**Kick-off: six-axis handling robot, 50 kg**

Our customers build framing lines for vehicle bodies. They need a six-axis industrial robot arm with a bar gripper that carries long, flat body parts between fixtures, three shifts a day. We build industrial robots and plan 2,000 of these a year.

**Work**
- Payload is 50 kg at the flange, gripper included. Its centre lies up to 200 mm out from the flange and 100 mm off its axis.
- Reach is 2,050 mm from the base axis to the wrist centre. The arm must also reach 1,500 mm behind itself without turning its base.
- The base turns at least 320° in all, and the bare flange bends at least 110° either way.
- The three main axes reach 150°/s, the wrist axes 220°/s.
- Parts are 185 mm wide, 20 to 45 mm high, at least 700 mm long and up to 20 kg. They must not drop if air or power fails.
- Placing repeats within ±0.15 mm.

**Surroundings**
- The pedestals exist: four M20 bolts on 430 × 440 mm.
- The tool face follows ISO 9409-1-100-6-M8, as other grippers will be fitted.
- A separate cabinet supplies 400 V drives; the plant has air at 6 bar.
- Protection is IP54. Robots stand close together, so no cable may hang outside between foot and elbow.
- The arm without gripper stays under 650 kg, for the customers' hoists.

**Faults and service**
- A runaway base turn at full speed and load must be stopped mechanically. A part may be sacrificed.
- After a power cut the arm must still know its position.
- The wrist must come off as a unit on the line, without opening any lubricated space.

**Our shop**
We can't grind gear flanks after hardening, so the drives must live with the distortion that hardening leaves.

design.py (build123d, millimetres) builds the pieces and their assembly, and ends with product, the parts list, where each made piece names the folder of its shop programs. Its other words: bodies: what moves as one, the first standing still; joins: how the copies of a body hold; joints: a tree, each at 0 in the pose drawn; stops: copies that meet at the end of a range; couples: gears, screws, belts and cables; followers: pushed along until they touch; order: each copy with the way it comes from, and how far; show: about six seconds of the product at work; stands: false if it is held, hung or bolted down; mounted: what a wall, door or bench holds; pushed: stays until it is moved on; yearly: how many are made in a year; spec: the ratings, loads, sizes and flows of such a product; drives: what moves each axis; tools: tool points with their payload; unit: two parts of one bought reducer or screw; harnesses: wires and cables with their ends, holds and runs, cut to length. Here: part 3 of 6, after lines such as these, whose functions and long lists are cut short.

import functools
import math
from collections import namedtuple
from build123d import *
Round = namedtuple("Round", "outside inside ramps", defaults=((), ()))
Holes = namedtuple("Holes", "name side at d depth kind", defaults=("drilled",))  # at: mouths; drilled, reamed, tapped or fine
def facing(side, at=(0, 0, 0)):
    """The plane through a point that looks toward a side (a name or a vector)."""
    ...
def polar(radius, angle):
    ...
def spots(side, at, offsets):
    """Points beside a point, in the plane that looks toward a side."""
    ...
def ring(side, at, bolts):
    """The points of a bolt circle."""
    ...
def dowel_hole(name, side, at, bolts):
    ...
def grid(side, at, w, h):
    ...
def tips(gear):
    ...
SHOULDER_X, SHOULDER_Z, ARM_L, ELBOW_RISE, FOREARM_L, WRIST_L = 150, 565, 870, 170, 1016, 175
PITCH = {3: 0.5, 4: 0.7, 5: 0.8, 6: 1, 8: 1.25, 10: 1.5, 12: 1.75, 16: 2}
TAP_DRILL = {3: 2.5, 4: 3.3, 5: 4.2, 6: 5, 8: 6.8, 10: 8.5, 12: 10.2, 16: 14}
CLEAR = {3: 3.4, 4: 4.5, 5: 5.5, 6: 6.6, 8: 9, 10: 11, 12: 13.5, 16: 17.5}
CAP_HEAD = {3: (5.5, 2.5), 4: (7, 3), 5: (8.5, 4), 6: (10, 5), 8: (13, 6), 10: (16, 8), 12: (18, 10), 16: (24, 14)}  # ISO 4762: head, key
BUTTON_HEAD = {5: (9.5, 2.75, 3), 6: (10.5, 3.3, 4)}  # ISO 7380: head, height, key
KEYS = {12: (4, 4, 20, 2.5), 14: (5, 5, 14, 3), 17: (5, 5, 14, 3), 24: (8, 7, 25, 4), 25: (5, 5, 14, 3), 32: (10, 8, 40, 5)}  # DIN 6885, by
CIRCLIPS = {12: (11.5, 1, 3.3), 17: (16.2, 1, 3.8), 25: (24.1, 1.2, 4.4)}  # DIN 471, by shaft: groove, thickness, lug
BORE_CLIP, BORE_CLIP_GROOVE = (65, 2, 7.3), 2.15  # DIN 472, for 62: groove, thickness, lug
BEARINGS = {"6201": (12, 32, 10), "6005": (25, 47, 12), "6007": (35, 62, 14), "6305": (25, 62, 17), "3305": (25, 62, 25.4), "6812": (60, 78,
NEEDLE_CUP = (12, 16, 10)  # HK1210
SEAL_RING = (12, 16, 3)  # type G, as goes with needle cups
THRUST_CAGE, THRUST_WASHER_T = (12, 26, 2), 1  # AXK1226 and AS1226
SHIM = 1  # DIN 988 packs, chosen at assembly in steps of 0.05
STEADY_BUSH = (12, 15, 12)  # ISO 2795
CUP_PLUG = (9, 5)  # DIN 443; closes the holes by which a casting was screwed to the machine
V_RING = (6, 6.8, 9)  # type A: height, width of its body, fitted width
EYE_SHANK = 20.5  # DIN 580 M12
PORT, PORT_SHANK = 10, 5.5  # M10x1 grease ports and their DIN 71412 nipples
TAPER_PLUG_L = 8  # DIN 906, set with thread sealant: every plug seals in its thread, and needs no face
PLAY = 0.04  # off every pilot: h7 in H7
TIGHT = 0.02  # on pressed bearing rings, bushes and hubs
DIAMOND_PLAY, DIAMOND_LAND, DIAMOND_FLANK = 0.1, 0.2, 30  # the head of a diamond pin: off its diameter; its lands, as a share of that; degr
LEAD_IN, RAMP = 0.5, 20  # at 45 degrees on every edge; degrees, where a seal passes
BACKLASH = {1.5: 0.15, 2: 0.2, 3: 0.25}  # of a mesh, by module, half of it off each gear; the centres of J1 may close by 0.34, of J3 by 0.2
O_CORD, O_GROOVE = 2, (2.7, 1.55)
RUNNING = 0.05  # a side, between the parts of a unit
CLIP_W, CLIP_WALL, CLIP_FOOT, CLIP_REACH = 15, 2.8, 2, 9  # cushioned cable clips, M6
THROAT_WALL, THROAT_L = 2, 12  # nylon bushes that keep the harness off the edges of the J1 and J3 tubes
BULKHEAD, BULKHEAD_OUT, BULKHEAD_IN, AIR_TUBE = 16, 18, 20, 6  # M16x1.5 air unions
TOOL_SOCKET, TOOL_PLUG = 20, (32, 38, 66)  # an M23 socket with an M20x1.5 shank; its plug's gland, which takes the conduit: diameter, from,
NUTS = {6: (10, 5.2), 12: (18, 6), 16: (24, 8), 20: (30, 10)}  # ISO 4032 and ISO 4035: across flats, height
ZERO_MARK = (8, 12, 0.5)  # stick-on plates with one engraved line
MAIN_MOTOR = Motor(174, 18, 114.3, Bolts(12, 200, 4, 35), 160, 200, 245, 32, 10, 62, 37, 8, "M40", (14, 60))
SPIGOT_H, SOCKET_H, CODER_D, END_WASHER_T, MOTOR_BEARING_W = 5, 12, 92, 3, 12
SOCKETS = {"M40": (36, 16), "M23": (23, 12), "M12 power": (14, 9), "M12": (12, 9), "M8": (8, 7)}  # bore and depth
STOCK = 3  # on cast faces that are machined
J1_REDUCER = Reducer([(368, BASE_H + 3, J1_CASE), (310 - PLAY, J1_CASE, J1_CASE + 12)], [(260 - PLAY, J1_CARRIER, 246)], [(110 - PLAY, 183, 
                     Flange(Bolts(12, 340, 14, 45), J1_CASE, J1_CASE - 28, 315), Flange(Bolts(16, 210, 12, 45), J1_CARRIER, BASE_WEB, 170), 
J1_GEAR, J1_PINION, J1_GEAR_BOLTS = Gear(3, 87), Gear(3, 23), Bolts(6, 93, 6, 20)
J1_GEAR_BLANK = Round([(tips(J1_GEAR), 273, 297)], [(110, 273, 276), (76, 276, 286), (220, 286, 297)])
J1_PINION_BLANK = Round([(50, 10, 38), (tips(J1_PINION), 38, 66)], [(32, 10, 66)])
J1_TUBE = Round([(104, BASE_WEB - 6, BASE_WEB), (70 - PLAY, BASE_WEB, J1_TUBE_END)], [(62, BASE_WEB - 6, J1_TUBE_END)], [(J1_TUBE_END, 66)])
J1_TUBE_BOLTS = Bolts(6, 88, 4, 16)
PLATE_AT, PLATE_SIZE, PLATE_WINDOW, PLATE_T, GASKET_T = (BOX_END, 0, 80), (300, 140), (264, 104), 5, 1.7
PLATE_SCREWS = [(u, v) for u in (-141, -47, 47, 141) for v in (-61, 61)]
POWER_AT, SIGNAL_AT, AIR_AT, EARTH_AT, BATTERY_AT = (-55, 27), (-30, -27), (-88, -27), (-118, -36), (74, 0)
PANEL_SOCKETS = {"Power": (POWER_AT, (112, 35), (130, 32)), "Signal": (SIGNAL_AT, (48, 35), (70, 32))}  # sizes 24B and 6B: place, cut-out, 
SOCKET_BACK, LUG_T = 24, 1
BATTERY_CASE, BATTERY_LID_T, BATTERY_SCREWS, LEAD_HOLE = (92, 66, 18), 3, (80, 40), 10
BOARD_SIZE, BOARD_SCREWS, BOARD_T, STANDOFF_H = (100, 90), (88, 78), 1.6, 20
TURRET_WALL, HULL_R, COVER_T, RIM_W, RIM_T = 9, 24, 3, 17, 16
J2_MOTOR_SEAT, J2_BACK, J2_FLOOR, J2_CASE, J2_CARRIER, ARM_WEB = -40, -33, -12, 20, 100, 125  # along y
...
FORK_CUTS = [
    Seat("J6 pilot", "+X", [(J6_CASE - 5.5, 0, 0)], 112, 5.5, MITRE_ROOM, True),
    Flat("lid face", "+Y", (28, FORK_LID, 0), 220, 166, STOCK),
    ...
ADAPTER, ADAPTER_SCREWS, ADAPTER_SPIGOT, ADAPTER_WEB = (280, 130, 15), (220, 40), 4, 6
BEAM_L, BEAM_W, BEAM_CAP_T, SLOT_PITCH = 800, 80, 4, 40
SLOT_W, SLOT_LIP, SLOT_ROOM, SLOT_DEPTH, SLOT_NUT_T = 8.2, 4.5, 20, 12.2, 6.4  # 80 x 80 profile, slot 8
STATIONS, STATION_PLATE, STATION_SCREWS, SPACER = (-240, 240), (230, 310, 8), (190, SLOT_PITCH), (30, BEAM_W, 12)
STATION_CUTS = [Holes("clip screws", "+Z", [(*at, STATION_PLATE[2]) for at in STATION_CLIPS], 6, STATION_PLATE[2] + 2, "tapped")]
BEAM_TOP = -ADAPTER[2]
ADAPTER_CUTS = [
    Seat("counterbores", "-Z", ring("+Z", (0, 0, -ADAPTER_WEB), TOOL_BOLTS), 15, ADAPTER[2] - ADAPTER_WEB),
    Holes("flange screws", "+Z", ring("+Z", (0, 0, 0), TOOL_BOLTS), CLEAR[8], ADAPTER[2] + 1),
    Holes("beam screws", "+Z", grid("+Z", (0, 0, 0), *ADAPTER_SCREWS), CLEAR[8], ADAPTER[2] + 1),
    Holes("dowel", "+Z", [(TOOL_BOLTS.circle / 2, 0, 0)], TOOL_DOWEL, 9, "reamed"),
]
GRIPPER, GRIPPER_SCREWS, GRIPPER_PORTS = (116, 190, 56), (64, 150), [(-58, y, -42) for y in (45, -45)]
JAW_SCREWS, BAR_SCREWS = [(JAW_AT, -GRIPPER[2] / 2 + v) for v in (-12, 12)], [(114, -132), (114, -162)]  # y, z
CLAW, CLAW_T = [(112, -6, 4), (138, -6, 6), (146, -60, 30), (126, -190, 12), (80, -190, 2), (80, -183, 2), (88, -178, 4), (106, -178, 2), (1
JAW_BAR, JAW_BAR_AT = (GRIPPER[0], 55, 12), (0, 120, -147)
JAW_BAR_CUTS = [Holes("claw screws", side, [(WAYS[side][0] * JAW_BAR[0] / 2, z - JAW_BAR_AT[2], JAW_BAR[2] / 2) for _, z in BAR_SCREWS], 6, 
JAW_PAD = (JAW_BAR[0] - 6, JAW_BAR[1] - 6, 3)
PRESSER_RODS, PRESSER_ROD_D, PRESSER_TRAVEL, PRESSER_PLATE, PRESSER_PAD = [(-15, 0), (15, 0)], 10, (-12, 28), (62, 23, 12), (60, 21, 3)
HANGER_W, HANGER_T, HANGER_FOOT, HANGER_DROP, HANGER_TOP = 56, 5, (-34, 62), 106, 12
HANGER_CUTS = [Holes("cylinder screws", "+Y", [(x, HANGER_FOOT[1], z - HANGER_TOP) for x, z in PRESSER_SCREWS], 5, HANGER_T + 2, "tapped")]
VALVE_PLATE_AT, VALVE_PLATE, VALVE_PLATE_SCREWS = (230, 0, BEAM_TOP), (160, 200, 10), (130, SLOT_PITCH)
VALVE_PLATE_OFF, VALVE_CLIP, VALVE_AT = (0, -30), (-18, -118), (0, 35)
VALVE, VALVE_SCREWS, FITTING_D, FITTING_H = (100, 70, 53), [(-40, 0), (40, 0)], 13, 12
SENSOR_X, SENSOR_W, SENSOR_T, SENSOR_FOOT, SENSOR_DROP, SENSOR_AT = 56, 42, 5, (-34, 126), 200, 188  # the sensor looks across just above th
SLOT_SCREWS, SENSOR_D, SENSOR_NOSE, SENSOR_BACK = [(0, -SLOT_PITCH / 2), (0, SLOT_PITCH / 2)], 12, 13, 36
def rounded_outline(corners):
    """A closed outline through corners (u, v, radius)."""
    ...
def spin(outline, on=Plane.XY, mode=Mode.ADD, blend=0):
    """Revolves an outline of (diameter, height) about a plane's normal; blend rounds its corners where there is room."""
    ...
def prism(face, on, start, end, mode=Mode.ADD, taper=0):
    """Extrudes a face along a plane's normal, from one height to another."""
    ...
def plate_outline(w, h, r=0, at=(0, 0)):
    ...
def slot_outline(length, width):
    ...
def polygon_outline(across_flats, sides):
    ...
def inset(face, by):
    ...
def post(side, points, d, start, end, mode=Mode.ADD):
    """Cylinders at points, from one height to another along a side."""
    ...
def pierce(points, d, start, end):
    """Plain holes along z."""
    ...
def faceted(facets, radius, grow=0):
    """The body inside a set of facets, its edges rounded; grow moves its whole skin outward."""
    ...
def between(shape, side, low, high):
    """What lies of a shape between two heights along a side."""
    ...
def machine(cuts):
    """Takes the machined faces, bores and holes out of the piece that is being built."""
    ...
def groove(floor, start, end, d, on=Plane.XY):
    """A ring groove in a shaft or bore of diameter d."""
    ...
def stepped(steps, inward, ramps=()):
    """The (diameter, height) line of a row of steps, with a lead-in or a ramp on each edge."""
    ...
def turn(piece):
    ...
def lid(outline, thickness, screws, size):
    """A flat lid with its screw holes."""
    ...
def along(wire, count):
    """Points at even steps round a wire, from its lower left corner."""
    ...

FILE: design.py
# ================================================================ elbow

def teardrop(grow=0):
    """The motor bay, seen along J3: two arcs and their tangents."""
    (rear, large), (front, small) = TEARDROP
    heading, spread = math.degrees(math.atan2(front[1] - rear[1], front[0] - rear[0])), math.degrees(math.acos((large - small) / math.dist(rear, front)))
    with BuildSketch() as outline:
        with BuildLine():
            back = CenterArc(rear, large + grow, heading + spread, 360 - 2 * spread)
            nose = CenterArc(front, small + grow, heading - spread, 2 * spread)
            Line(back @ 1, nose @ 0)
            Line(nose @ 1, back @ 0)
        make_face()
    return outline.face()


@functools.cache
def side_screws():
    return [at[:2] for at in along(teardrop(-SIDE_RIM[0] / 2).outer_wire(), SIDE_SCREWS)]


@functools.cache
def crown(grow, draft=0):
    """The skin round the wrist motors; draft leans its two sides in, away from the seam."""
    sides = [(Vector(0, math.copysign(1, y), 0) + draft * SEAM.z_dir, SEAM.from_local_coords((0, y, 0))) for y in (GEARBOX_LEFT, GEARBOX_RIGHT)]
    return faceted(CROWN + sides, HOOD_R, grow)


def seam_outline(grow=0):
    """The flanges of hood and housing, in the plane of their joint."""
    return inset(rounded_outline(SEAM_RIM), -grow) if grow else rounded_outline(SEAM_RIM)


@functools.cache
def hood_screws():
    return [at[:2] for at in along(seam_outline(-7.5).outer_wire(), HOOD_SCREWS)]


def elbow_cuts():
    return ELBOW_CUTS + [Holes("side plate screws", "-Y", [(x, ELBOW_SIDE, z) for x, z in side_screws()], 5, 11, "tapped"),
                         Holes("hood screws", tuple(SEAM.z_dir), [tuple(SEAM.from_local_coords((*at, 0))) for at in hood_screws()], 5, 10, "tapped")]


def gearbox_skin():
    """The crown below the seam, with its bevelled front."""
    with BuildPart(mode=Mode.PRIVATE) as skin:
        add(between(crown(0), "+X", -300, GEARBOX_EDGE))
        extrude(skin.faces().sort_by(Axis.X)[-1], ELBOW_FRONT - GEARBOX_EDGE, taper=GEARBOX_BEVEL)
        split(bisect_by=Plane.XY.offset(20))
        prism(plate_outline(600, 200, 0, (0, J3_FLOOR - 6 + 100)), Plane.XY, 0, DECK - ELBOW_WALL, Mode.SUBTRACT)
        split(bisect_by=SEAM, keep=Keep.BOTTOM)
        prism(seam_outline(), SEAM, -SEAM_RIM_T, 0)
    return skin.part


def motor_bay():
    """The room of the J3 motor and the harness, which opens upward to that of the wrist motors."""
    side, floor, face = facing("-Y"), J3_FLOOR - 12, GEARBOX_FACE - STOCK
    cheek = between(faceted(CHEEK, CHEEK_R, -ELBOW_WALL), "+Y", -300, floor)
    with BuildPart(mode=Mode.PRIVATE) as bay:
        add([between(cheek, "+Z", -300, DECK - ELBOW_WALL), between(cheek, "+X", -300, face)])
        add(between(crown(-ELBOW_WALL), "+X", -300, face).split(Plane.XY.offset(DECK)))
        prism(teardrop(-ELBOW_WALL), side, -floor, -ELBOW_SIDE - SIDE_RIM[1])
        prism(teardrop(-SIDE_RIM[0]), side, 0, STOCK - ELBOW_SIDE)
        prism(plate_outline(120, floor - GEARBOX_RIGHT - ELBOW_WALL, 30, (-112, (floor + GEARBOX_RIGHT + ELBOW_WALL) / 2)), Plane.XY, 40, DECK + 1)
        prism(rounded_outline([(10, 70, 0), (42, 70, 0), (42, 86, 6), (84, 86, 8), (84, 140, 8), (10, 100, 8)]), facing("+X"), 84, 118)  # evens the wall
    return bay.part


@functools.cache
def elbow_casting():
    side, j4, motor = facing("-Y"), facing("+X", (0, 0, ELBOW_RISE)), facing("+Y", (J3_MOTOR_X, 0, J3_MOTOR_Z))
    (rib_at, *rib, rib_h), (boss_at, boss_d, boss_h) = SIDE_RIB, RIM_BOSS
    with BuildPart(mode=Mode.PRIVATE) as elbow:
        prism(teardrop(), side, -J3_FLOOR - 2, STOCK - ELBOW_SIDE)
        fillet(elbow.edges().group_by(Axis.Y)[-1], 8)
        add([between(faceted(CHEEK, CHEEK_R), "+Y", -300, J3_FLOOR).split(SEAM.offset(-SEAM_RIM_T), Keep.BOTTOM), gearbox_skin()])
        prism(slot_outline(*rib), facing("-Y", rib_at), -1, rib_h, taper=20)
        spin([(0, -2), (boss_d, -2), (boss_d - 10, boss_h), (0, boss_h)], facing("-Y", boss_at), blend=2)
        spin(J4_BOSS, j4, blend=2)
        add(motor_bay(), mode=Mode.SUBTRACT)
        spin(J3_DRUM, facing("+Y"), blend=2)
        spin([(0, 50), (80, 50), (78, 94), (0, 94)], motor, blend=6)
        prism(plate_outline(130, 130, 26), motor, J3_MOTOR_SEAT - STOCK, J3_FLOOR - 4)
        post("+Z", [ELBOW_CLIP], 22, -97, 0)
        post("+X", GEARBOX_PORTS, 20, -24, 0)
        spin([(0, 30), (66, 30), (66, J3_FLOOR), (204, J3_FLOOR), (204, J3_THROAT), (195, J3_THROAT + 6), (195, 120), (0, 120)], facing("+Y"), Mode.SUBTRACT)
        spin([(0, 30), (68, 30), (62, 87), (0, 87)], motor, Mode.SUBTRACT)
        prism(rounded_outline(GEAR_ROOM), facing("+X"), 50, 114, Mode.SUBTRACT)
        post("+X", [(0, *WRIST_MOTORS["J4"])], 66, 113, 134, Mode.SUBTRACT)
        spin([(0, 50), (118, 50), (118, 142), (154, 142), (154, 180), (0, 180)], j4, Mode.SUBTRACT)
        prism(plate_outline(*PANEL_WINDOW), facing("+X", PANEL_AT), -12, 1, Mode.SUBTRACT)
    return elbow.part

def make_elbow_housing():
    with BuildPart() as elbow:
        add(elbow_casting())
        prism(inset(rounded_outline(MOTOR_PLATE), -1), facing("+X"), GEARBOX_FACE - STOCK, GEARBOX_FACE, Mode.SUBTRACT)
        machine(elbow_cuts())
    return elbow.part


def hood_form(grow):
    """The crown above the sloping joint, and seen from it."""
    return SEAM.to_local_coords(crown(grow, HOOD_DRAFT)).split(Plane.XY)


def make_elbow_hood():
    """Built on its flange; it covers the three wrist motors."""
    with BuildPart() as hood:
        add(hood_form(0))
        prism(seam_outline(), Plane.XY, 0, COVER_T)
        add(hood_form(-COVER_T), mode=Mode.SUBTRACT)
        pierce(hood_screws(), CLEAR[5], 0, COVER_T)
    return hood.part


def make_elbow_side_plate():
    with BuildPart() as plate:
        lid(teardrop(), LID_T, side_screws(), 5)
    return plate.part


# ================================================================ forearm and wrist

FOREARM_CUTS = [
    Holes("collar screws", "-X", ring("+X", (J4_CARRIER, 0, 0), J4_REDUCER.inner.bolts), CLEAR[6], COLLAR_END - J4_CARRIER + 1),
    Holes("wrist screws", "+X", spots("+X", (FOREARM_END, 0, 0), WRIST_SCREWS), WRIST_BOLTS.size, 31, "tapped"),
    dowel_hole("collar", "-X", (J4_CARRIER, 0, 0), J4_REDUCER.inner.bolts),
    dowel_hole("wrist", "+X", (FOREARM_END, 0, 0), WRIST_BOLTS),
    *[Holes("clip screws", side, [at], 6, depth, "tapped") for (side, at), depth in ((HOSE_POST, 14), (GUIDE_POST, 14), (HOLDER_SEAT, 13))],
]


def hose_posts():
    for side, at in (HOSE_POST, GUIDE_POST):
        spin([(0, -24), (34, -24), (26, 0), (0, 0)], facing(side, at), blend=2)


def forearm_room():
    spin([(0, FOREARM_ROOM[0][1]), *FOREARM_ROOM, (0, FOREARM_ROOM[-1][1])], facing("+X"), Mode.SUBTRACT, blend=10)
    spin([(0, -19), (16, -19), (24, -5), (0, -5)], facing(*HOLDER_SEAT), blend=2)


def make_forearm():
    back, front = (stepped([spigot], False) for spigot in FOREARM_SPIGOTS)
    with BuildPart() as forearm:
        spin([(0, back[0][1]), *back[:2], (back[1][0], J4_CARRIER), *FOREARM, (front[1][0], FOREARM_END), *front[2:], (0, front[-1][1])], facing("+X"))
        hose_posts()
        forearm_room()
        machine([CARRIER_SEAT, MOUTH_SEAT, *FOREARM_CUTS])
        groove(*MOUTH_GROOVE, MOUTH_SEAT.d, facing("+X"))
    return forearm.part


def make_seal_carrier():
    with BuildPart() as carrier:
        turn(SEAL_CARRIER)
    return carrier.part


def wrist_skin():
    with BuildPart(mode=Mode.PRIVATE) as skin:
        (rim, face), (neck, _) = WRIST_NECK[1:3]
        spin([(0, WRIST_FACE - STOCK), (rim, WRIST_FACE - STOCK), (rim, face + 2), (neck, face + STOCK), *WRIST_NECK[3:]], facing("+X"), blend=1.5)
        spin([(0, -BARREL_W - STOCK), (BARREL_D, -BARREL_W - STOCK), (BARREL_D, BARREL_W + STOCK), (0, BARREL_W + STOCK)], facing("+Y"), blend=2)
        fillet(skin.edges(Select.NEW), NECK_BLEND)
        for y, z in WRIST_SCREWS:  # flutes across the barrel let a straight driver reach the flange screws
            half, floor, top = DRIVER_WAY / 2, z - math.copysign(DRIVER_WAY / 2, z), math.copysign(BARREL_D / 2 + 1, z)
            flute = rounded_outline([(y - half - 1, top, 0), (y - half, floor, half - 1), (y + half, floor, half - 1), (y + half + 1, top, 0)])
            prism(flute, facing("+X"), -BARREL_D / 2, BARREL_D / 2, Mode.SUBTRACT)
    return skin.part


def wrist_room():
    with BuildPart(mode=Mode.PRIVATE) as room:
        spin([(0, -190), (WRIST_CORE, -190), (WRIST_CORE, -60), (63, -57), (63, 0), (0, 0)], facing("+X"))
        spin([(0, -60), (66, -60), (66, 33), (32, 33), (32, 60), (0, 60)], facing("+Y"))
    return room.part


@functools.cache
def wrist_casting():
    return wrist_skin() - wrist_room()


def make_wrist_body():
    neck, face = WRIST_NECK[2]
    with BuildPart() as body:
        add(wrist_casting())
        split(bisect_by=Plane.YZ.offset(WRIST_FACE))
        spin([(0, WRIST_FACE), *stepped(WRIST_BORE, True)[:-2], (WRIST_BORE[-1][0], WRIST_BORE[-1][2]), (0, WRIST_BORE[-1][2])], facing("+X"), Mode.SUBTRACT)
        spin([(neck, face), (2 * neck, face), (2 * neck, face + SCREW_FACE_W), (neck, face + SCREW_FACE_W)], facing("+X"), Mode.SUBTRACT)
        groove(*NOSE_GROOVE, BEARINGS["3305"][1], facing("+X"))
        machine(WRIST_CUTS)
    return body.part


def fork_outline(radius, end):
    """A cheek, seen along the J5 axis: round about that axis, and square at the J6 end."""
    with BuildSketch() as outline:
        Circle(radius)
        top = polar(radius, 95 if radius < FORK_H / 2 else 78)
        add(rounded_outline([(*top, 0), (top[0], -top[1], 0), (FORK_PLATE - 6, -FORK_H / 2, 0), (end, -FORK_H / 2, 2), (end, FORK_H / 2, 2), (FORK_PLATE - 6, FORK_H / 2, 0)]))
    return outline.face()


def fork_room():
    """The bath of the three spur gears."""
    with BuildSketch() as outline:
        for at, radius in (((0, 0), 43), (IDLER_AT, 35), ((CROSS_X, 0), 31)):
            with Locations(at):
                Circle(radius)
        make_hull()
    return outline.face()


@functools.cache
def fork_casting():
    side, end, half = facing("-Y"), J6_CASE + STOCK, MITRE_BOSS / 2
    with BuildPart(mode=Mode.PRIVATE) as fork:
        prism(fork_outline(FORK_CHEEK_D / 2, end), side, -FORK_LID - STOCK, -FORK_IN)
        prism(fork_outline(FORK_RING_D / 2, end), side, FORK_IN, STOCK - J5_CASE)
        prism(plate_outline(FORK_END_W, FORK_H, 6), facing("+X"), FORK_PLATE, end)
        prism(rounded_outline([(CROSS_X - half, -half, half - 1), (end, -half, 0), (end, half, 0), (CROSS_X - half, half, half - 1)]), side, -FORK_IN - 1, 30)
        for y in (-FORK_IN, FORK_IN):
            inner = y - math.copysign(FORK_BLEND, y)
            corner = plate_outline(FORK_BLEND, FORK_BLEND, 0, (FORK_PLATE - FORK_BLEND / 2, (y + inner) / 2))
            prism((corner - Pos(FORK_PLATE - FORK_BLEND, inner) * Face(Wire.make_circle(FORK_BLEND))).face(), Plane.XY, -FORK_H / 2 + 1, FORK_H / 2 - 1)
        prism(fork_room(), side, -FORK_LID - STOCK, -FORK_FLOOR - STOCK, Mode.SUBTRACT)
        post("+Y", [(0, 0, 0)], 70, 0, FORK_LID, Mode.SUBTRACT)
        post("-Y", [(0, 0, 0)], 130, 40, FORK_LID, Mode.SUBTRACT)
        spin([(0, -23), (MITRE_ROOM + 1, -23), (MITRE_ROOM + 1, 30), (32, 35), (32, FORK_LID), (0, FORK_LID)], facing("+Y", (CROSS_X, 0, 0)), Mode.SUBTRACT)
        post("+X", [(0, 0, 0)], MITRE_ROOM, CROSS_X, end, Mode.SUBTRACT)
    return fork.part


def make_wrist_fork():
    with BuildPart() as fork:
        add(fork_casting())
        split(bisect_by=Plane.YZ.offset(J6_CASE), keep=Keep.BOTTOM)
        machine(FORK_CUTS)
    return fork.part


FORK_LID_CUTS = [Holes("grease ports", "+Z", [(x, z, FORK_LID_T) for x, _, z in FORK_PORTS], PORT, FORK_LID_T + 2, "fine")]


def fork_lid_blank():
    with BuildPart(mode=Mode.PRIVATE) as blank:
        lid(fork_outline(FORK_CHEEK_D / 2, J6_CASE), FORK_LID_T, FORK_LID_SCREWS, 5)
    return blank.part


def make_fork_lid():
    with BuildPart() as plate:
        add(fork_lid_blank())
        machine(FORK_LID_CUTS)
    return plate.part


# ================================================================ gears and shafts

def gap_sides(module, teeth, count):
    """Radius and half angle (degrees) of a tooth gap, from its root to past the tips: a 20 degree involute."""
    pitch = module * teeth / 2
    base, root = pitch * math.cos(math.radians(20)), pitch - 1.25 * module
    low, high = max(base, root + 0.3 * module), pitch + 1.1 * module

    def involute(radius):
        angle = math.acos(min(base / radius, 1))
        return math.tan(angle) - angle

    def half(radius):
        return math.degrees(math.pi / 2 / teeth + BACKLASH[module] / 4 / pitch + involute(radius) - involute(pitch))

    radii = [low + (high - low) * k / (count - 1) for k in range(count)]
    return [(root, 0.75 * half(low))] + [(radius, half(radius)) for radius in radii]


def toothed(blank, gear):
    """From where to where a blank has teeth."""
    return next(step[1:] for step in blank.outside if step[0] == tips(gear))


def spur(blank, gear):
    turn(blank)
    upper = [polar(*side) for side in gap_sides(*gear, 3)]
    lower = [(x, -y) for x, y in upper]
    with BuildSketch(mode=Mode.PRIVATE) as gap:
        with BuildLine():
            Polyline(upper[1], upper[0], lower[0], lower[1])
            ThreePointArc(*lower[1:])
            Line(lower[3], upper[3])
            ThreePointArc(*upper[:0:-1])
        make_face()
    start, end = toothed(blank, gear)
    with PolarLocations(0, gear.teeth):
        add(Solid.extrude(Pos(0, 0, start) * gap.face(), (0, 0, end - start)), mode=Mode.SUBTRACT)


def key_seat(d, at):
    """The floor of a shaft's keyway."""
    return Plane((d / 2 - KEYS[d][3], 0, at), (0, 0, 1), (1, 0, 0))


def keyways(d, places):
    width, height, length, _ = KEYS[d]
    for at in places:
        prism(slot_outline(length, width), key_seat(d, at), 0, height, Mode.SUBTRACT)


def hub_depth(d):
    """From the axis to the roof of a hub's keyway."""
    return d / 2 + KEYS[d][1] - KEYS[d][3] + 0.3


def hub_keyway(d, start, end):
    prism(plate_outline(hub_depth(d), KEYS[d][0], 0, (hub_depth(d) / 2, 0)), Plane.XY, start, end, Mode.SUBTRACT)


def clip_groove(d, at):
    """Diameter, from and to."""
    return CIRCLIPS[d][0], at - 0.05, at + CIRCLIPS[d][1] + 0.05


def clip_grooves(d, places):
    for at in places:
        groove(*clip_groove(d, at), d)


def bolt_holes(bolts, piece):
    pierce(ring("+Z", (0, 0, 0), bolts), CLEAR[bolts.size], piece.outside[0][1], piece.outside[-1][2])


def hub_of(blank):
    """The shaft that a keyed gear sits on, and from where to where."""
    d, start, end = min(blank.inside)
    return round(d), start, end


def keyed_gear(blank, gear):
    with BuildPart() as wheel:
        spur(blank, gear)
        hub_keyway(*hub_of(blank))
    return wheel.part


def bolted_gear(blank, gear, bolts):
    with BuildPart() as wheel:
        spur(blank, gear)
        bolt_holes(bolts, blank)
    return wheel.part


def bolted_round(piece, bolts):
    with BuildPart() as turned:
        turn(piece)
        bolt_holes(bolts, piece)
    return turned.part


def shaft(piece, d, keys, clips, cuts=(), spline=None):
    with BuildPart() as turned:
        turn(piece)
        if spline:
            with BuildSketch(mode=Mode.PRIVATE) as gaps:
                with PolarLocations(spline.root / 2, spline.teeth):
                    Polygon((0, 0), (1.5, -1.5), (1.5, 1.5), align=None)
            prism(gaps.sketch, Plane.XY, *piece.outside[-1][1:], Mode.SUBTRACT)
        keyways(d, keys)
        clip_grooves(d, clips)
        machine(cuts)
    return turned.part


def spline_corners(spline):
    """The outline of a splined socket, which centres the shaft on its flanks."""
    root, top, pitch = (spline.root + SPLINE_BACKLASH) / 2, spline.tips / 2 + SPLINE_TIP_PLAY, 360 / spline.teeth
    flank = math.degrees(math.acos(root / top / math.sqrt(2))) - 45
    return [polar(radius, k * pitch + angle) for k in range(spline.teeth) for radius, angle in ((top, -flank), (root, 0), (top, flank), (top, pitch / 2))]


def stub(piece, d, keys, clips, spline, teeth):
    with BuildPart() as turned:
        add(shaft(piece, d, keys, clips))
        prism(Face(Wire.make_polygon(spline_corners(spline))), Plane.XY, teeth[0], teeth[1] + 1, Mode.SUBTRACT)
    return turned.part


def make_j1_gear():
    return bolted_gear(J1_GEAR_BLANK, J1_GEAR, J1_GEAR_BOLTS)


def make_j1_pinion():
    return keyed_gear(J1_PINION_BLANK, J1_PINION)


def make_j1_tube():
    return bolted_round(J1_TUBE, J1_TUBE_BOLTS)


def make_j3_gear():
    return bolted_gear(J3_GEAR_BLANK, J3_GEAR, J3_GEAR_BOLTS)


def make_j3_pinion():
    return keyed_gear(J3_PINION_BLANK, J3_PINION)


def make_j3_tube():
    return bolted_round(J3_TUBE, J3_TUBE_BOLTS)


def make_j4_gear():
    return bolted_gear(J4_GEAR_BLANK, WRIST_GEAR, J4_GEAR_BOLTS)


def make_j5_gear():
    return keyed_gear(J5_GEAR_BLANK, WRIST_GEAR)


def make_j6_gear():
    return keyed_gear(J6_GEAR_BLANK, WRIST_GEAR)


def make_j4_pinion():
    return keyed_gear(PINION_BLANKS["J4"], WRIST_PINION)


def make_j5_pinion():
    return keyed_gear(PINION_BLANKS["J5"], WRIST_PINION)


def make_j6_pinion():
    return keyed_gear(PINION_BLANKS["J6"], WRIST_PINION)


def make_j5_shaft():
    return shaft(J5_SHAFT, 25, J5_SHAFT_KEYS, J5_SHAFT_CLIPS, J5_SHAFT_CUTS, J5_SPLINE)


def make_j6_shaft():
    return shaft(J6_SHAFT, 12, J6_SHAFT_KEYS, J6_SHAFT_CLIPS, spline=J6_SPLINE)


def make_j5_stub():
    return stub(J5_STUB, 25, J5_STUB_KEYS, J5_STUB_CLIPS, J5_SPLINE, J5_TEETH)


def make_j6_stub():
    return stub(J6_STUB, 12, J6_STUB_KEYS, J6_STUB_CLIPS, J6_SPLINE, J6_TEETH)


def make_cross_shaft():
    return shaft(CROSS_SHAFT, 12, CROSS_SHAFT_KEYS, CROSS_SHAFT_CLIPS)


def make_cross_gear():
    return keyed_gear(CROSS_GEAR_BLANK, CROSS_GEAR)


def make_idler():
    with BuildPart() as wheel:
        spur(IDLER_BLANK, IDLER)
    return wheel.part


def make_idler_axle():
    return shaft(IDLER_AXLE, 12, (), CROSS_GEARS[1:])


def make_trunnion():
    with BuildPart() as trunnion:
        add(bolted_round(TRUNNION, TRUNNION_BOLTS))
        groove(*TRUNNION_GROOVE, BEARINGS["6812"][0])
    return trunnion.part


def make_sleeve():
    return bolted_round(SLEEVE, SLEEVE_BOLTS)


def make_j5_cap():
    with BuildPart() as cap:
        add(bolted_round(J5_CAP, J5_CAP_BOLTS))
        machine(J5_CAP_CUTS)
    return cap.part


def make_tool_flange():
    with BuildPart() as flange:
        turn(TOOL_FLANGE)
        machine(TOOL_FLANGE_CUTS)
    return flange.part


# ================================================================ plates, gaskets and the board

def make_motor_plate():
    with BuildPart() as plate:
        prism(rounded_outline(MOTOR_PLATE), Plane.XY, MOTOR_FACE, GEARBOX_FACE)
        machine(MOTOR_PLATE_CUTS)
    return plate.part


CONNECTOR_PLATE_CUTS = [
    Holes("socket screws", "+Z", [spot for at, _, screws in PANEL_SOCKETS.values() for spot in grid("+Z", (*at, PLATE_T), *screws)], 4, PLATE_T + 2, "tapped"),
    Holes("battery case screws", "+Z", grid("+Z", (*BATTERY_AT, PLATE_T), *BATTERY_SCREWS), 4, PLATE_T + 2, "tapped"),
    Holes("board screws", "+Z", grid("+Z", (*BATTERY_AT, PLATE_T), *BOARD_SCREWS), CLEAR[3], PLATE_T + 2),
    Holes("earth screw", "+Z", [(*EARTH_AT, PLATE_T)], 6, PLATE_T + 2, "tapped"),
]


def connector_blank():
    with BuildPart(mode=Mode.PRIVATE) as blank:
        lid(plate_outline(*PLATE_SIZE, 8), PLATE_T, PLATE_SCREWS, 6)
        for at, cut_out, _ in PANEL_SOCKETS.values():
            prism(plate_outline(*cut_out, 2, at), Plane.XY, 0, PLATE_T, Mode.SUBTRACT)
        pierce([AIR_AT], BULKHEAD + 0.5, 0, PLATE_T)
        pierce([BATTERY_AT], LEAD_HOLE, 0, PLATE_T)
    return blank.part


def make_connector_plate():
    with BuildPart() as plate:
        add(connector_blank())
        machine(CONNECTOR_PLATE_CUTS)
    return plate.part


def make_plate_gasket():
    with BuildPart() as gasket:
        lid(plate_outline(*PLATE_SIZE, 8), math.ceil(GASKET_T), PLATE_SCREWS, 6)
        prism(plate_outline(*PLATE_WINDOW, 10), Plane.XY, 0, math.ceil(GASKET_T), Mode.SUBTRACT)
    return gasket.part


def make_fork_gasket():
    with BuildPart() as gasket:
        lid(fork_outline(FORK_CHEEK_D / 2, J6_CASE), math.ceil(FORK_GASKET_T), FORK_LID_SCREWS, 5)
        prism(fork_room(), Plane.XY, 0, math.ceil(FORK_GASKET_T), Mode.SUBTRACT)
    return gasket.part


def make_junction_board():
    """Parts the signal socket's lines among the six pulse coders and feeds them from the battery."""
    with BuildPart() as board:
        prism(plate_outline(*BOARD_SIZE), Plane.XY, 0, BOARD_T)
        pierce(grid("+Z", (0, 0, 0), *BOARD_SCREWS), 3.2, 0, BOARD_T)
    return board.part


def make_tool_panel():
    with BuildPart() as plate:
        lid(plate_outline(*PANEL_SIZE, 8), LID_T, grid("+Z", (0, 0, 0), *PANEL_SCREWS), 5)
        for at, d in zip(PANEL_PORTS, (BULKHEAD, TOOL_SOCKET)):
            pierce([at], d + 0.5, 0, LID_T)
    return plate.part


# ================================================================ gripper

def make_tool_adapter():
    with BuildPart() as adapter:
        prism(plate_outline(*ADAPTER[:2], 12), Plane.XY, BEAM_TOP, 0)
        post("+Z", [(0, 0, 0)], TOOL_PILOT - PLAY, 0, ADAPTER_SPIGOT)
        chamfer(adapter.edges().group_by(Axis.Z)[-1], LEAD_IN)
        machine(ADAPTER_CUTS)
    return adapter.part


def beam_section():
    face, lip, floor = BEAM_W / 2, BEAM_W / 2 - SLOT_LIP, BEAM_W / 2 - SLOT_DEPTH
    half = [(face, SLOT_W / 2), (lip, SLOT_W / 2), (lip, SLOT_ROOM / 2), (lip - 2.5, SLOT_ROOM / 2), (floor, 5)]
    with BuildSketch(mode=Mode.PRIVATE) as section:
        RectangleRounded(BEAM_W, BEAM_W, 4)
        RectangleRounded(27, 27, 4, mode=Mode.SUBTRACT)
        with GridLocations(SLOT_PITCH, SLOT_PITCH, 2, 2):
            Circle(TAP_DRILL[8] / 2, mode=Mode.SUBTRACT)
        with PolarLocations(0, 4):
            add(plate_outline(19, 14, 2, (26.5, 0)), mode=Mode.SUBTRACT)
            for middle in (-SLOT_PITCH / 2, SLOT_PITCH / 2):
                add(rounded_outline([(u, middle + v, 0) for u, v in half] + [(u, middle - v, 0) for u, v in half[::-1]]), mode=Mode.SUBTRACT)
    return section.face()


def make_gripper_beam():
    with BuildPart() as beam:
        prism(beam_section(), facing("+X"), -BEAM_L / 2, BEAM_L / 2)
    return beam.part


def station_blank():
    with BuildPart(mode=Mode.PRIVATE) as blank:
        lid(plate_outline(*STATION_PLATE[:2], 4), STATION_PLATE[2], grid("+Z", (0, 0, 0), *STATION_SCREWS) + grid("+Z", (0, 0, 0), *GRIPPER_SCREWS), 8)
    return blank.part


def make_station_plate():
    with BuildPart() as plate:
        add(station_blank())
        machine(STATION_CUTS)
    return plate.part

def make_station_spacer():
    with BuildPart() as spacer:
        lid(plate_outline(*SPACER[:2], 3), SPACER[2], SLOT_SCREWS, 10)
    return spacer.part


VALVE_PLATE_CUTS = [
    Holes("valve screws", "+Z", spots("+Z", (*VALVE_AT, VALVE_PLATE[2]), VALVE_SCREWS), 5, VALVE_PLATE[2] + 2, "tapped"),
    Holes("clip screw", "+Z", [(*VALVE_CLIP, VALVE_PLATE[2])], 6, VALVE_PLATE[2] + 2, "tapped"),
]


def valve_blank():
    with BuildPart(mode=Mode.PRIVATE) as blank:
        lid(plate_outline(*VALVE_PLATE[:2], 12, VALVE_PLATE_OFF), VALVE_PLATE[2], grid("+Z", (0, 0, 0), *VALVE_PLATE_SCREWS), 8)
    return blank.part


def make_valve_plate():
    with BuildPart() as plate:
        add(valve_blank())
        machine(VALVE_PLATE_CUTS)
    return plate.part


def angle_bracket(width, thickness, foot, drop):
    """A foot under z = 0 along y, bent down at its end; the inner radius is one thickness."""
    heel, toe = foot
    side = [(heel, 0, 0), (heel, -thickness, 0), (toe - thickness, -thickness, thickness), (toe - thickness, -drop, 0), (toe, -drop, 0), (toe, 0, 2 * thickness)]
    prism(rounded_outline(side), facing("+X"), -width / 2, width / 2)


def make_claw():
    with BuildPart() as claw:
        lid(rounded_outline(CLAW), CLAW_T, JAW_SCREWS + BAR_SCREWS, 6)
    return claw.part


def make_jaw_bar():
    with BuildPart() as bar:
        prism(plate_outline(*JAW_BAR[:2]), Plane.XY, 0, JAW_BAR[2])
        machine(JAW_BAR_CUTS)
    return bar.part


def make_presser_bracket():
    with BuildPart() as bracket:
        angle_bracket(HANGER_W, HANGER_T, HANGER_FOOT, HANGER_DROP)
        pierce(SLOT_SCREWS, CLEAR[8], -HANGER_T, 0)
        machine(HANGER_CUTS)
    return bracket.part


def make_hose_stay():
    with BuildPart() as stay:
        angle_bracket(STAY_W, STAY_T, STAY_FOOT, STAY_REACH)
        pierce(STAY_SCREWS, CLEAR[5], -STAY_T, 0)
        post("+Y", [STAY_CLIP], CLEAR[6], -STAY_T, 0, Mode.SUBTRACT)
    return stay.part


def rubber_pad(length, width, thickness):
    with BuildPart() as pad:
        prism(plate_outline(length, width, 4), Plane.XY, 0, thickness)
    return pad.part


def make_jaw_pad():
    return rubber_pad(*JAW_PAD)


def make_presser_pad():
    return rubber_pad(*PRESSER_PAD)


def make_sensor_bracket():
    with BuildPart() as bracket:
        angle_bracket(SENSOR_W, SENSOR_T, SENSOR_FOOT, SENSOR_DROP)
        pierce(SLOT_SCREWS, CLEAR[8], -SENSOR_T, 0)
        post("+Y", [(0, SENSOR_FOOT[1], -SENSOR_AT)], SENSOR_D + 0.5, -SENSOR_T, 0, Mode.SUBTRACT)
    return bracket.part


# ================================================================ bought: servo motors, flange on z = 0, shaft up

def clear_of(steps):
    """Takes out the room in which a stepped part turns."""
    for d, start, end in steps:
        pierce([(0, 0)], d + 2 * RUNNING, start - RUNNING, end + RUNNING)


def o_groove(bore, face, way):
    """A face groove for an O-ring; way: 1 if the metal lies above the face, -1 if below."""
    middle, (width, depth) = bore + O_CORD, O_GROOVE
    spin([(middle - width, face), (middle + width, face), (middle + width, face + way * depth), (middle - width, face + way * depth)], mode=Mode.SUBTRACT)


def socket(plug, side, mouth, length):
    """The keyed socket of a round plug, with its contact insert."""
    bore, depth = SOCKETS[plug]
    post(side, [mouth], bore + 4, -length, 0)
    post(side, [mouth], bore, -depth, 0, Mode.SUBTRACT)
    post(side, [mouth], bore - 4, -depth, 0)


def rotor_steps(motor):
    journal, pack, back, front = motor.shaft + 6, round(0.55 * motor.side), 16 - motor.stator, -12 - motor.flange
    return [(journal, -motor.brake - 14, back), (pack, back, front), (journal, front, motor.shoulder), (motor.shaft, motor.shoulder, motor.end)]


def ball_races(motor):
    """The rooms of the front and the rear bearing's balls and cage."""
    return [(motor.shaft + 24, start, start + MOTOR_BEARING_W) for start in (-2 - MOTOR_BEARING_W, 2 - motor.stator)]


def motor_ring(motor):
    return math.ceil(motor.spigot) + 2


def power_mouth(motor):
    return motor.side / 2 + max(SOCKET_H, SOCKETS[motor.plug][1]), motor.plug_at[0], -motor.plug_at[1]


def coder_d(motor):
    return min(motor.side - 22, CODER_D)


def coder_mouth(motor):
    return coder_d(motor) / 2 + SOCKET_H, 0, -(motor.brake + motor.coder) / 2


def make_stator(motor):
    with BuildPart() as stator:
        prism(plate_outline(motor.side, motor.side, round(motor.side / 10)), Plane.XY, -motor.flange, 0)
        post("+Z", [(0, 0, 0)], motor.spigot - PLAY, 0, SPIGOT_H)
        chamfer(stator.edges().group_by(Axis.Z)[-1], LEAD_IN)
        prism(polygon_outline(motor.side - 2, 8), Plane.XY, -motor.stator, -motor.flange)
        socket(motor.plug, "+X", power_mouth(motor), 2.5 * SOCKET_H)
        pierce(ring("+Z", (0, 0, 0), motor.bolts), CLEAR[motor.bolts.size], -motor.flange, 0)
        o_groove(motor_ring(motor), 0, -1)
        clear_of(rotor_steps(motor) + ball_races(motor))
    return stator.part


def make_rotor(motor):
    with BuildPart() as rotor:
        turn(Round(rotor_steps(motor)))
        keyways(motor.shaft, [motor.key_at])
        pierce([(0, 0)], motor.end_screw, motor.end - 3 * motor.end_screw, motor.end)
    return rotor.part


def make_bearing(motor):
    return make_ring(rotor_steps(motor)[0][0] + 2 * RUNNING, ball_races(motor)[0][0], MOTOR_BEARING_W)


def make_brake(motor):
    with BuildPart() as brake:
        prism(polygon_outline(motor.side - 4, 8), Plane.XY, -motor.brake, -motor.stator)
        chamfer(brake.edges().group_by(Axis.Z)[0], 4)
        clear_of(rotor_steps(motor)[:1])
    return brake.part


def make_coder(motor):
    with BuildPart() as coder:
        spin([(0, -motor.coder), (coder_d(motor) - 6, -motor.coder), (coder_d(motor), -motor.brake), (0, -motor.brake)], blend=3)
        socket("M12", "+X", coder_mouth(motor), SOCKET_H + 6)
        clear_of(rotor_steps(motor)[:1])
    return coder.part


# ================================================================ bought: cycloidal reducers

GEAR_BOLTS = [(J1_REDUCER, J1_GEAR_BOLTS), (J3_REDUCER, J3_GEAR_BOLTS), (J4_REDUCER, J4_GEAR_BOLTS)]
CAP_THREADS = ring("+Z", (0, 0, 0), J5_CAP_BOLTS), J5_CAP_BOLTS.size, J5_END, J5_END + 9


def onward(flange):
    """The way along z in which a flange's screws are driven."""
    return 1 if flange.face > flange.seat else -1


def engaged(flange):
    """How deep the thread is that takes a flange's screws."""
    return flange.bolts.length - abs(flange.face - flange.seat) + 2 * PITCH[flange.bolts.size]


def screwed_through(reducer):
    return reducer.carrier[0][1] < reducer.inner.seat < reducer.carrier[-1][2]


def counterbored(flange):
    side, heads = "+Z" if onward(flange) > 0 else "-Z", ring("+Z", (0, 0, flange.seat), flange.bolts)
    post(side, heads, CLEAR[flange.bolts.size], 0, abs(flange.face - flange.seat), Mode.SUBTRACT)
    post(side, heads, CAP_HEAD[flange.bolts.size][0] + 1, -60, 0, Mode.SUBTRACT)


def dowelled(flange, way):
    """The dowel's hole; way: 1 if the metal lies above the face, -1 if below."""
    machine([dowel_hole("flange", "-Z" if way > 0 else "+Z", (0, 0, flange.face), flange.bolts)])


def races(reducer):
    """The main bearing between case and carrier, and the bearing of the input gear."""
    d, start, end = reducer.carrier[0]
    middle = (start + end) / 2
    return (d + 12, middle - 8, middle + 8), (reducer.input[0][0] + 14, middle - 3, middle + 3)


def gear_threads(reducer):
    """The holes by which a hollow reducer's input takes its gear: points, size, from and to."""
    bolts, (_, start, end) = next(bolts for known, bolts in GEAR_BOLTS if known is reducer), reducer.input[0]
    return ring("+Z", (0, 0, 0), bolts), bolts.size, *((end - 12, end) if end > reducer.carrier[-1][2] else (start, start + 12))


def make_case(reducer):
    with BuildPart() as case:
        turn(Round(reducer.case))
        clear_of([(reducer.carrier[0][0], reducer.case[0][1], reducer.case[-1][2]), races(reducer)[0]])
        counterbored(reducer.outer)
        o_groove(reducer.outer.o_ring, reducer.outer.face, -onward(reducer.outer))
        dowelled(reducer.outer, -onward(reducer.outer))
        if reducer is J5_REDUCER:
            pierce(*CAP_THREADS)
            o_groove(J5_CAP_RING, J5_END, 1)
    return case.part


def make_carrier(reducer):
    flange, (race, inner_race), start, end = reducer.inner, races(reducer), reducer.carrier[0][1], reducer.carrier[-1][2]
    inward = 1 if flange.face == start else -1
    with BuildPart() as carrier:
        turn(Round(reducer.carrier))
        post("+Z", [(0, 0, 0)], *race)
        clear_of([*reducer.input, inner_race])
        if reducer.bore:
            pierce([(0, 0)], reducer.bore, start, end)
        if screwed_through(reducer):
            counterbored(flange)
        else:
            pierce(ring("+Z", (0, 0, 0), flange.bolts), flange.bolts.size, *sorted((flange.face, flange.face + inward * engaged(flange))))
        o_groove(flange.o_ring, flange.face, inward)
        dowelled(flange, inward)
        if reducer is J4_REDUCER:
            pierce([(0, 0)], FOREARM_PILOT, J4_CARRIER - 5, J4_CARRIER)
        if reducer is J6_REDUCER:
            end = J6_OUTLET[0]
            pierce([(0, 0)], sum(reducer.ways) + 2, end - 5, end)
            pierce([(0, 0)], PORT, reducer.input[-1][2], J6_OUTLET[1])  # open to the input's back, which an anvil bears while the mitre gear is pressed on
        if reducer.ways:
            circle, d = reducer.ways
            pierce([polar(circle / 2, angle) for angle in range(0, 360, 90)], d, start, end)
    return carrier.part


def make_input(reducer):
    with BuildPart() as gear:
        turn(Round(reducer.input))
        post("+Z", [(0, 0, 0)], *races(reducer)[1])
        if reducer.bore:
            pierce([(0, 0)], reducer.bore, *reducer.input[0][1:])
            pierce(*gear_threads(reducer))
        if reducer is J2_REDUCER:
            span = reducer.input[0][1], J2_MOTOR_SEAT + MAIN_MOTOR.end + 2
            pierce([(0, 0)], MAIN_MOTOR.shaft, *span)
            hub_keyway(MAIN_MOTOR.shaft, *span)
        if reducer is J5_REDUCER:
            keyways(J5_MITRE_GEAR.bore, [J5_INPUT_KEY])
            clip_grooves(J5_MITRE_GEAR.bore, [-J5_MITRE_GEAR.front])
        if reducer is J6_REDUCER:
            keyways(12, [CROSS_X + J6_MITRE_KEY])
            clip_grooves(12, [CROSS_X + CROSS_SHAFT_CLIPS[0]])
    return gear.part


def make_mitre_gear(gear):
    """A straight mitre gear, its apex at the origin and its hub up."""
    cone, slope = gear.module * gear.teeth / math.sqrt(2), math.sqrt(0.5)
    toe = 1 - gear.face / cone

    def on_back_cone(radius, angle, share):
        rise = radius - cone
        return (*polar(share * (cone + rise) * slope, angle / slope), share * (cone - rise) * slope)

    def corner(rise, share):
        x, _, z = on_back_cone(cone + rise * gear.module, 0, share)
        return 2 * x, z

    sides = gap_sides(gear.module, gear.teeth / slope, 4)
    gap = sides + [(radius, -angle) for radius, angle in sides[::-1]]
    inner, outer = corner(-1.6, toe), corner(-2, 1)
    with BuildPart() as wheel:
        spin([(gear.bore, gear.front), (gear.nose, gear.front), (gear.nose + 1, inner[1]), inner, corner(1, toe), corner(1, 1), outer, (gear.hub, outer[1]), (gear.hub, gear.back), (gear.bore, gear.back)])
        with PolarLocations(0, gear.teeth):
            add(Solid.make_loft([Wire.make_polygon([on_back_cone(*side, share) for side in gap]) for share in (toe - 0.02, 1.02)], True), mode=Mode.SUBTRACT)
        hub_keyway(round(gear.bore), gear.front - 1, gear.back)
    return wheel.part


# ================================================================ bought: standard parts

def shank(size, length):
    return [(0, -length), (size - 1.2, -length), (size, 0.6 - length), (size, 0)]


def make_cap_screw(size, length):
    head, key = CAP_HEAD[size]
    with BuildPart() as screw:
        spin([*shank(size, length), (head, 0), (head, 0.9 * size), (0.88 * head, size), (0, size)])
        prism(polygon_outline(key, 6), Plane.XY, 0.45 * size, size, Mode.SUBTRACT)
    return screw.part


def make_button_screw(size, length):
    head, height, key = BUTTON_HEAD[size]
    with BuildPart() as screw:
        spin([*shank(size, length), (head, 0), (head, 0.15 * height), (0.9 * head, 0.4 * height), (0.46 * head, height), (0, height)])
        prism(polygon_outline(key, 6), Plane.XY, 0.4 * height, height, Mode.SUBTRACT)
    return screw.part


def make_nut(size):
    with BuildPart() as nut:
        prism(polygon_outline(NUTS[size][0], 6), Plane.XY, 0, NUTS[size][1])
        pierce([(0, 0)], size, 0, NUTS[size][1])
    return nut.part


def make_ring(bore, outside, width, start=0):
    with BuildPart() as band:
        spin([(bore, start), (outside, start), (outside, start + width), (bore, start + width)])
    return band.part


def make_end_washer(motor):
    return make_ring(CLEAR[motor.end_screw], motor.shaft + 8, END_WASHER_T)


def make_shim(bore, outside):
    return make_ring(bore + 2 * RUNNING, outside - 2 * RUNNING, SHIM)


def ball_row(number, play=0):
    """A bearing's balls and cage, which go with its outer ring and run in a groove of its inner ring"""
    bore, outside, width = BEARINGS[number]
    return make_ring(bore + 0.16 * (outside - bore) - 2 * play, outside, width / 2 + 2 * play, width / 4 - play)


def make_inner_ring(number):
    (bore, outside, width), race = BEARINGS[number], ball_row(number, RUNNING)
    with BuildPart() as inner:
        add(make_ring(bore, bore + 0.32 * (outside - bore), width))
        add(race, mode=Mode.SUBTRACT)
    return inner.part


def make_outer_ring(number):
    bore, outside, width = BEARINGS[number]
    with BuildPart() as outer:
        add([make_ring(bore + 0.32 * (outside - bore) + 0.5, outside, width), ball_row(number)])
    return outer.part


def make_thrust_washer():
    return make_ring(THRUST_CAGE[0] + 2 * RUNNING, THRUST_CAGE[1], THRUST_WASHER_T)


def make_thrust_cage():
    bore, outside, width = THRUST_CAGE
    return make_ring(bore + 2 * RUNNING, outside, width - RUNNING)


def make_needle_cup():
    bore, outside, width = NEEDLE_CUP
    with BuildPart() as cup:
        add(make_ring(bore + 0.6, outside, width))
        clear_of([(outside - 1, 1, width - 1)])
    return cup.part


def make_needle_cage():
    bore, outside, width = NEEDLE_CUP
    return make_ring(bore + 2 * RUNNING, outside - 1, width - 2, 1)


def make_steady_bush():
    """Two of them shorten the J6 shaft's span, which lifts its whirling speed to three times its running speed."""
    bore, outside, width = STEADY_BUSH
    return make_ring(bore + 2 * RUNNING, outside + 1.5 * TIGHT, width)


def make_seal_ring():
    bore, outside, width = SEAL_RING
    with BuildPart() as seal:
        spin([(bore + 1, 0), (outside, 0), (outside, width), (outside - 1.6, width), (outside - 1.6, 1), (bore + 1.6, 1), (bore + 0.6, width - 0.3), (bore - 0.2, width - 0.6)])
    return seal.part


def make_cup_plug():
    d, height = CUP_PLUG
    with BuildPart() as plug:
        turn(Round([(d + 0.1, -height, 0)], [(d - 2.4, 1.2 - height, 0)]))
    return plug.part


def make_v_ring():
    """Stretched over the duct's eye; its lip runs on the shoulder lid, at z = 0."""
    bore, (height, body, width) = CABLE_EYE + 2 * DUCT_WALL, V_RING
    with BuildPart() as seal:
        spin([(bore - 3, width - body), (bore + 2 * height - 2, -0.6), (bore + 2 * height, -0.6), (bore + 4, width - body + 1), (bore + 2 * height, width - body + 1), (bore + height, width), (bore - 3, width)])
    return seal.part


def make_o_ring(bore):
    with BuildPart() as seal:
        Torus((bore + O_CORD) / 2, O_CORD / 2)
    return seal.part


def make_shaft_seal(bore, outside, width):
    with BuildPart() as seal:
        spin([(bore + 4, 0), (outside - 1, 0), (outside, 1), (outside, width), (outside - 5, width), (outside - 5, 0.3 * width), (bore + 7, 0.3 * width),
              (bore + 7, 0.95 * width), (bore + 4, 0.95 * width), (bore - 0.4, 0.7 * width), (bore + 4, 0.3 * width)])
    return seal.part


def make_key(d):
    width, height, length, _ = KEYS[d]
    with BuildPart() as key:
        prism(slot_outline(length, width), Plane.XY, 0, height)
    return key.part


def make_circlip(d):
    floor, thickness, lug = CIRCLIPS[d]
    with BuildPart() as clip:
        with BuildSketch():
            with Locations((0, 0.4)):
                Circle(floor / 2 + lug / 2)
            with Locations((0, -floor / 2)):
                Rectangle(3 * lug, 2 * lug)
            Circle(floor / 2 + lug, mode=Mode.INTERSECT)
            Circle(floor / 2, mode=Mode.SUBTRACT)
            with Locations((0, -floor / 2)):
                Rectangle(lug, 3 * lug, mode=Mode.SUBTRACT)
        extrude(amount=thickness)
    return clip.part


def make_bore_circlip():
    floor, thickness, lug = BORE_CLIP
    with BuildPart() as clip:
        with BuildSketch():
            Circle(floor / 2)
            with Locations((0, -1.2)):
                Circle(floor / 2 - 0.6 * lug, mode=Mode.SUBTRACT)
            with Locations((0, -floor / 2)):
                Rectangle(4 * lug, 2.4 * lug)
                Rectangle(2 * lug, 3 * lug, mode=Mode.SUBTRACT)
            Circle(floor / 2, mode=Mode.INTERSECT)
        extrude(amount=thickness)
    return clip.part


def make_dowel(d, length):
    with BuildPart() as pin:
        turn(Round([(d, 0, length)]))
    return pin.part


def make_diamond_pin(d, length):
    """Its round half is pressed in. Its head is relieved along x, and bears on two lands."""
    root, head, land, half = d + TIGHT, d - DIAMOND_PLAY, DIAMOND_LAND * d, length / 2
    slope = math.tan(math.radians(DIAMOND_FLANK))
    waist = land / 2 + slope * math.sqrt(head ** 2 - land ** 2) / 2
    with BuildPart() as pin:
        spin([(0, 0), (root - 2 * LEAD_IN, 0), (root, LEAD_IN), (root, half), (head, half), (head, length - 3 * LEAD_IN), (head - 2 * LEAD_IN, length), (0, length)])
        with BuildSketch(Plane.XY.offset(half)):
            Circle(d)
            Polygon((waist, 0), (0, waist / slope), (-waist, 0), (0, -waist / slope), align=None, mode=Mode.SUBTRACT)
        extrude(amount=half, mode=Mode.SUBTRACT)
    return pin.part


def make_eye_bolt():
    """DIN 580 M12."""
    with BuildPart() as eye:
        spin([*shank(12, EYE_SHANK), (30, 0), (30, 4), (22, 10), (0, 10)])
        with Locations(facing("+Y", (0, 0, 26))):
            Torus(21, 6)
    return eye.part


def make_buffer():
    with BuildPart() as buffer:
        spin([*shank(10, BUFFER_STUD), (BUFFER_D, 0), (BUFFER_D, BUFFER_H - 4), (BUFFER_D - 8, BUFFER_H), (0, BUFFER_H)])
    return buffer.part


def make_grease_nipple():
    with BuildPart() as nipple:
        spin([*shank(PORT, PORT_SHANK), (7, 0), (7, 5), (4.8, 6), (4.8, 7), (6.5, 8.5), (4, 10.5), (0, 10.5)])
        prism(polygon_outline(11, 6), Plane.XY, 0, 3)
    return nipple.part


def make_breather():
    d, height = BREATHER
    with BuildPart() as breather:
        spin([*shank(PORT, TAPER_PLUG_L), (18, 0), (18, 5), (d, 5), (d, height - 4), (d - 8, height), (0, height)])
    return breather.part


def make_taper_plug(size):
    with BuildPart() as plug:
        spin([*shank(size, TAPER_PLUG_L), (0, 0)])
        prism(polygon_outline(size / 2, 6), Plane.XY, -TAPER_PLUG_L / 2, 0, Mode.SUBTRACT)
    return plug.part


def make_stop_sleeve():
    bore, outside, length = STOP_SLEEVE
    return make_ring(bore - 1, outside, length - 1, 1)


def make_throat_bush(tube):
    bore = tube.inside[0][0]
    inner, rim = bore - 2 * THROAT_WALL, bore + 3 * THROAT_WALL
    with BuildPart() as bush:
        spin([(inner + 2, -THROAT_L), (bore + 4 * TIGHT, -THROAT_L), (bore + 4 * TIGHT, 0), (rim, 0), (rim, 5), (inner, 5), (inner, 4 - THROAT_L)])
        fillet(bush.edges().group_by(Axis.Z)[-1].sort_by(SortBy.RADIUS)[0], 4.5)
    return bush.part


def clip_middle(d):
    """Where the bundle lies in a clip whose screw is at the origin; it runs along y."""
    return -d / 2 - CLIP_REACH, 0, d / 2 + CLIP_WALL


def make_zero_mark():
    width, length, thickness = ZERO_MARK
    with BuildPart() as mark:
        prism(plate_outline(width, length, 1), Plane.XY, 0, thickness)
        prism(plate_outline(0.3, length), Plane.XY, thickness / 2, thickness, Mode.SUBTRACT)
    return mark.part


def make_cable_clip(d):
    x, _, z = clip_middle(d)
    with BuildPart() as clip:
        post("+Y", [(x, 0, z)], d + 2 * CLIP_WALL - 0.2, -CLIP_W / 2, CLIP_W / 2)
        lid(rounded_outline([(x, -CLIP_W / 2, 0), (7.5, -CLIP_W / 2, 6), (7.5, CLIP_W / 2, 6), (x, CLIP_W / 2, 0)]), CLIP_FOOT, [(0, 0)], 6)
        post("+Y", [(x, 0, z)], d, -CLIP_W, CLIP_W, Mode.SUBTRACT)
    return clip.part


def off_forearm():
    spin([(0, COLLAR_END), *FOREARM[2:5], (0, FOREARM[4][1])], facing("+X"), Mode.SUBTRACT)


def make_hose_strap():
    with BuildPart() as strap:
        post("+X", [(STRAP_X, 0, 0)], STRAP_D, -STRAP_W / 2, STRAP_W / 2)
        off_forearm()
    return strap.part


def make_hose_holder():
    """A saddle on the forearm, strapped at one end and held by the screw of the conduit's clip at the other."""
    x, _, top = STRAP_CLIP
    start, end = STRAP_X - STRAP_W / 2 - 3, x + 12
    with BuildPart() as holder:
        prism(plate_outline(end - start, 24, 4, ((start + end) / 2, 0)), Plane.XY, top - 16, top)
        post("+X", [(STRAP_X, 0, 0)], STRAP_D, -STRAP_W / 2, STRAP_W / 2, Mode.SUBTRACT)
        off_forearm()
        pierce([STRAP_CLIP], CLEAR[6], top - 16, top)
    return holder.part


def make_panel_socket(name):
    """A heavy-duty bulkhead housing with its crimp insert and the pins of its latch."""
    _, (length, width), screws = PANEL_SOCKETS[name]
    with BuildPart() as housing:
        lid(plate_outline(screws[0] + 10, width + 8, 5), 4, grid("+Z", (0, 0, 0), *screws), 4)
        prism(plate_outline(length + 9, width + 7, 4), Plane.XY, 4, 29)
        prism(plate_outline(length - 4, width - 1, 2), Plane.XY, -SOCKET_BACK, 0)
        post("+Y", [(-length / 4, 0, 18), (length / 4, 0, 18)], 5, -width / 2 - 8, width / 2 + 8)
        prism(plate_outline(length + 3, width, 2), Plane.XY, 14, 29, Mode.SUBTRACT)
    return housing.part
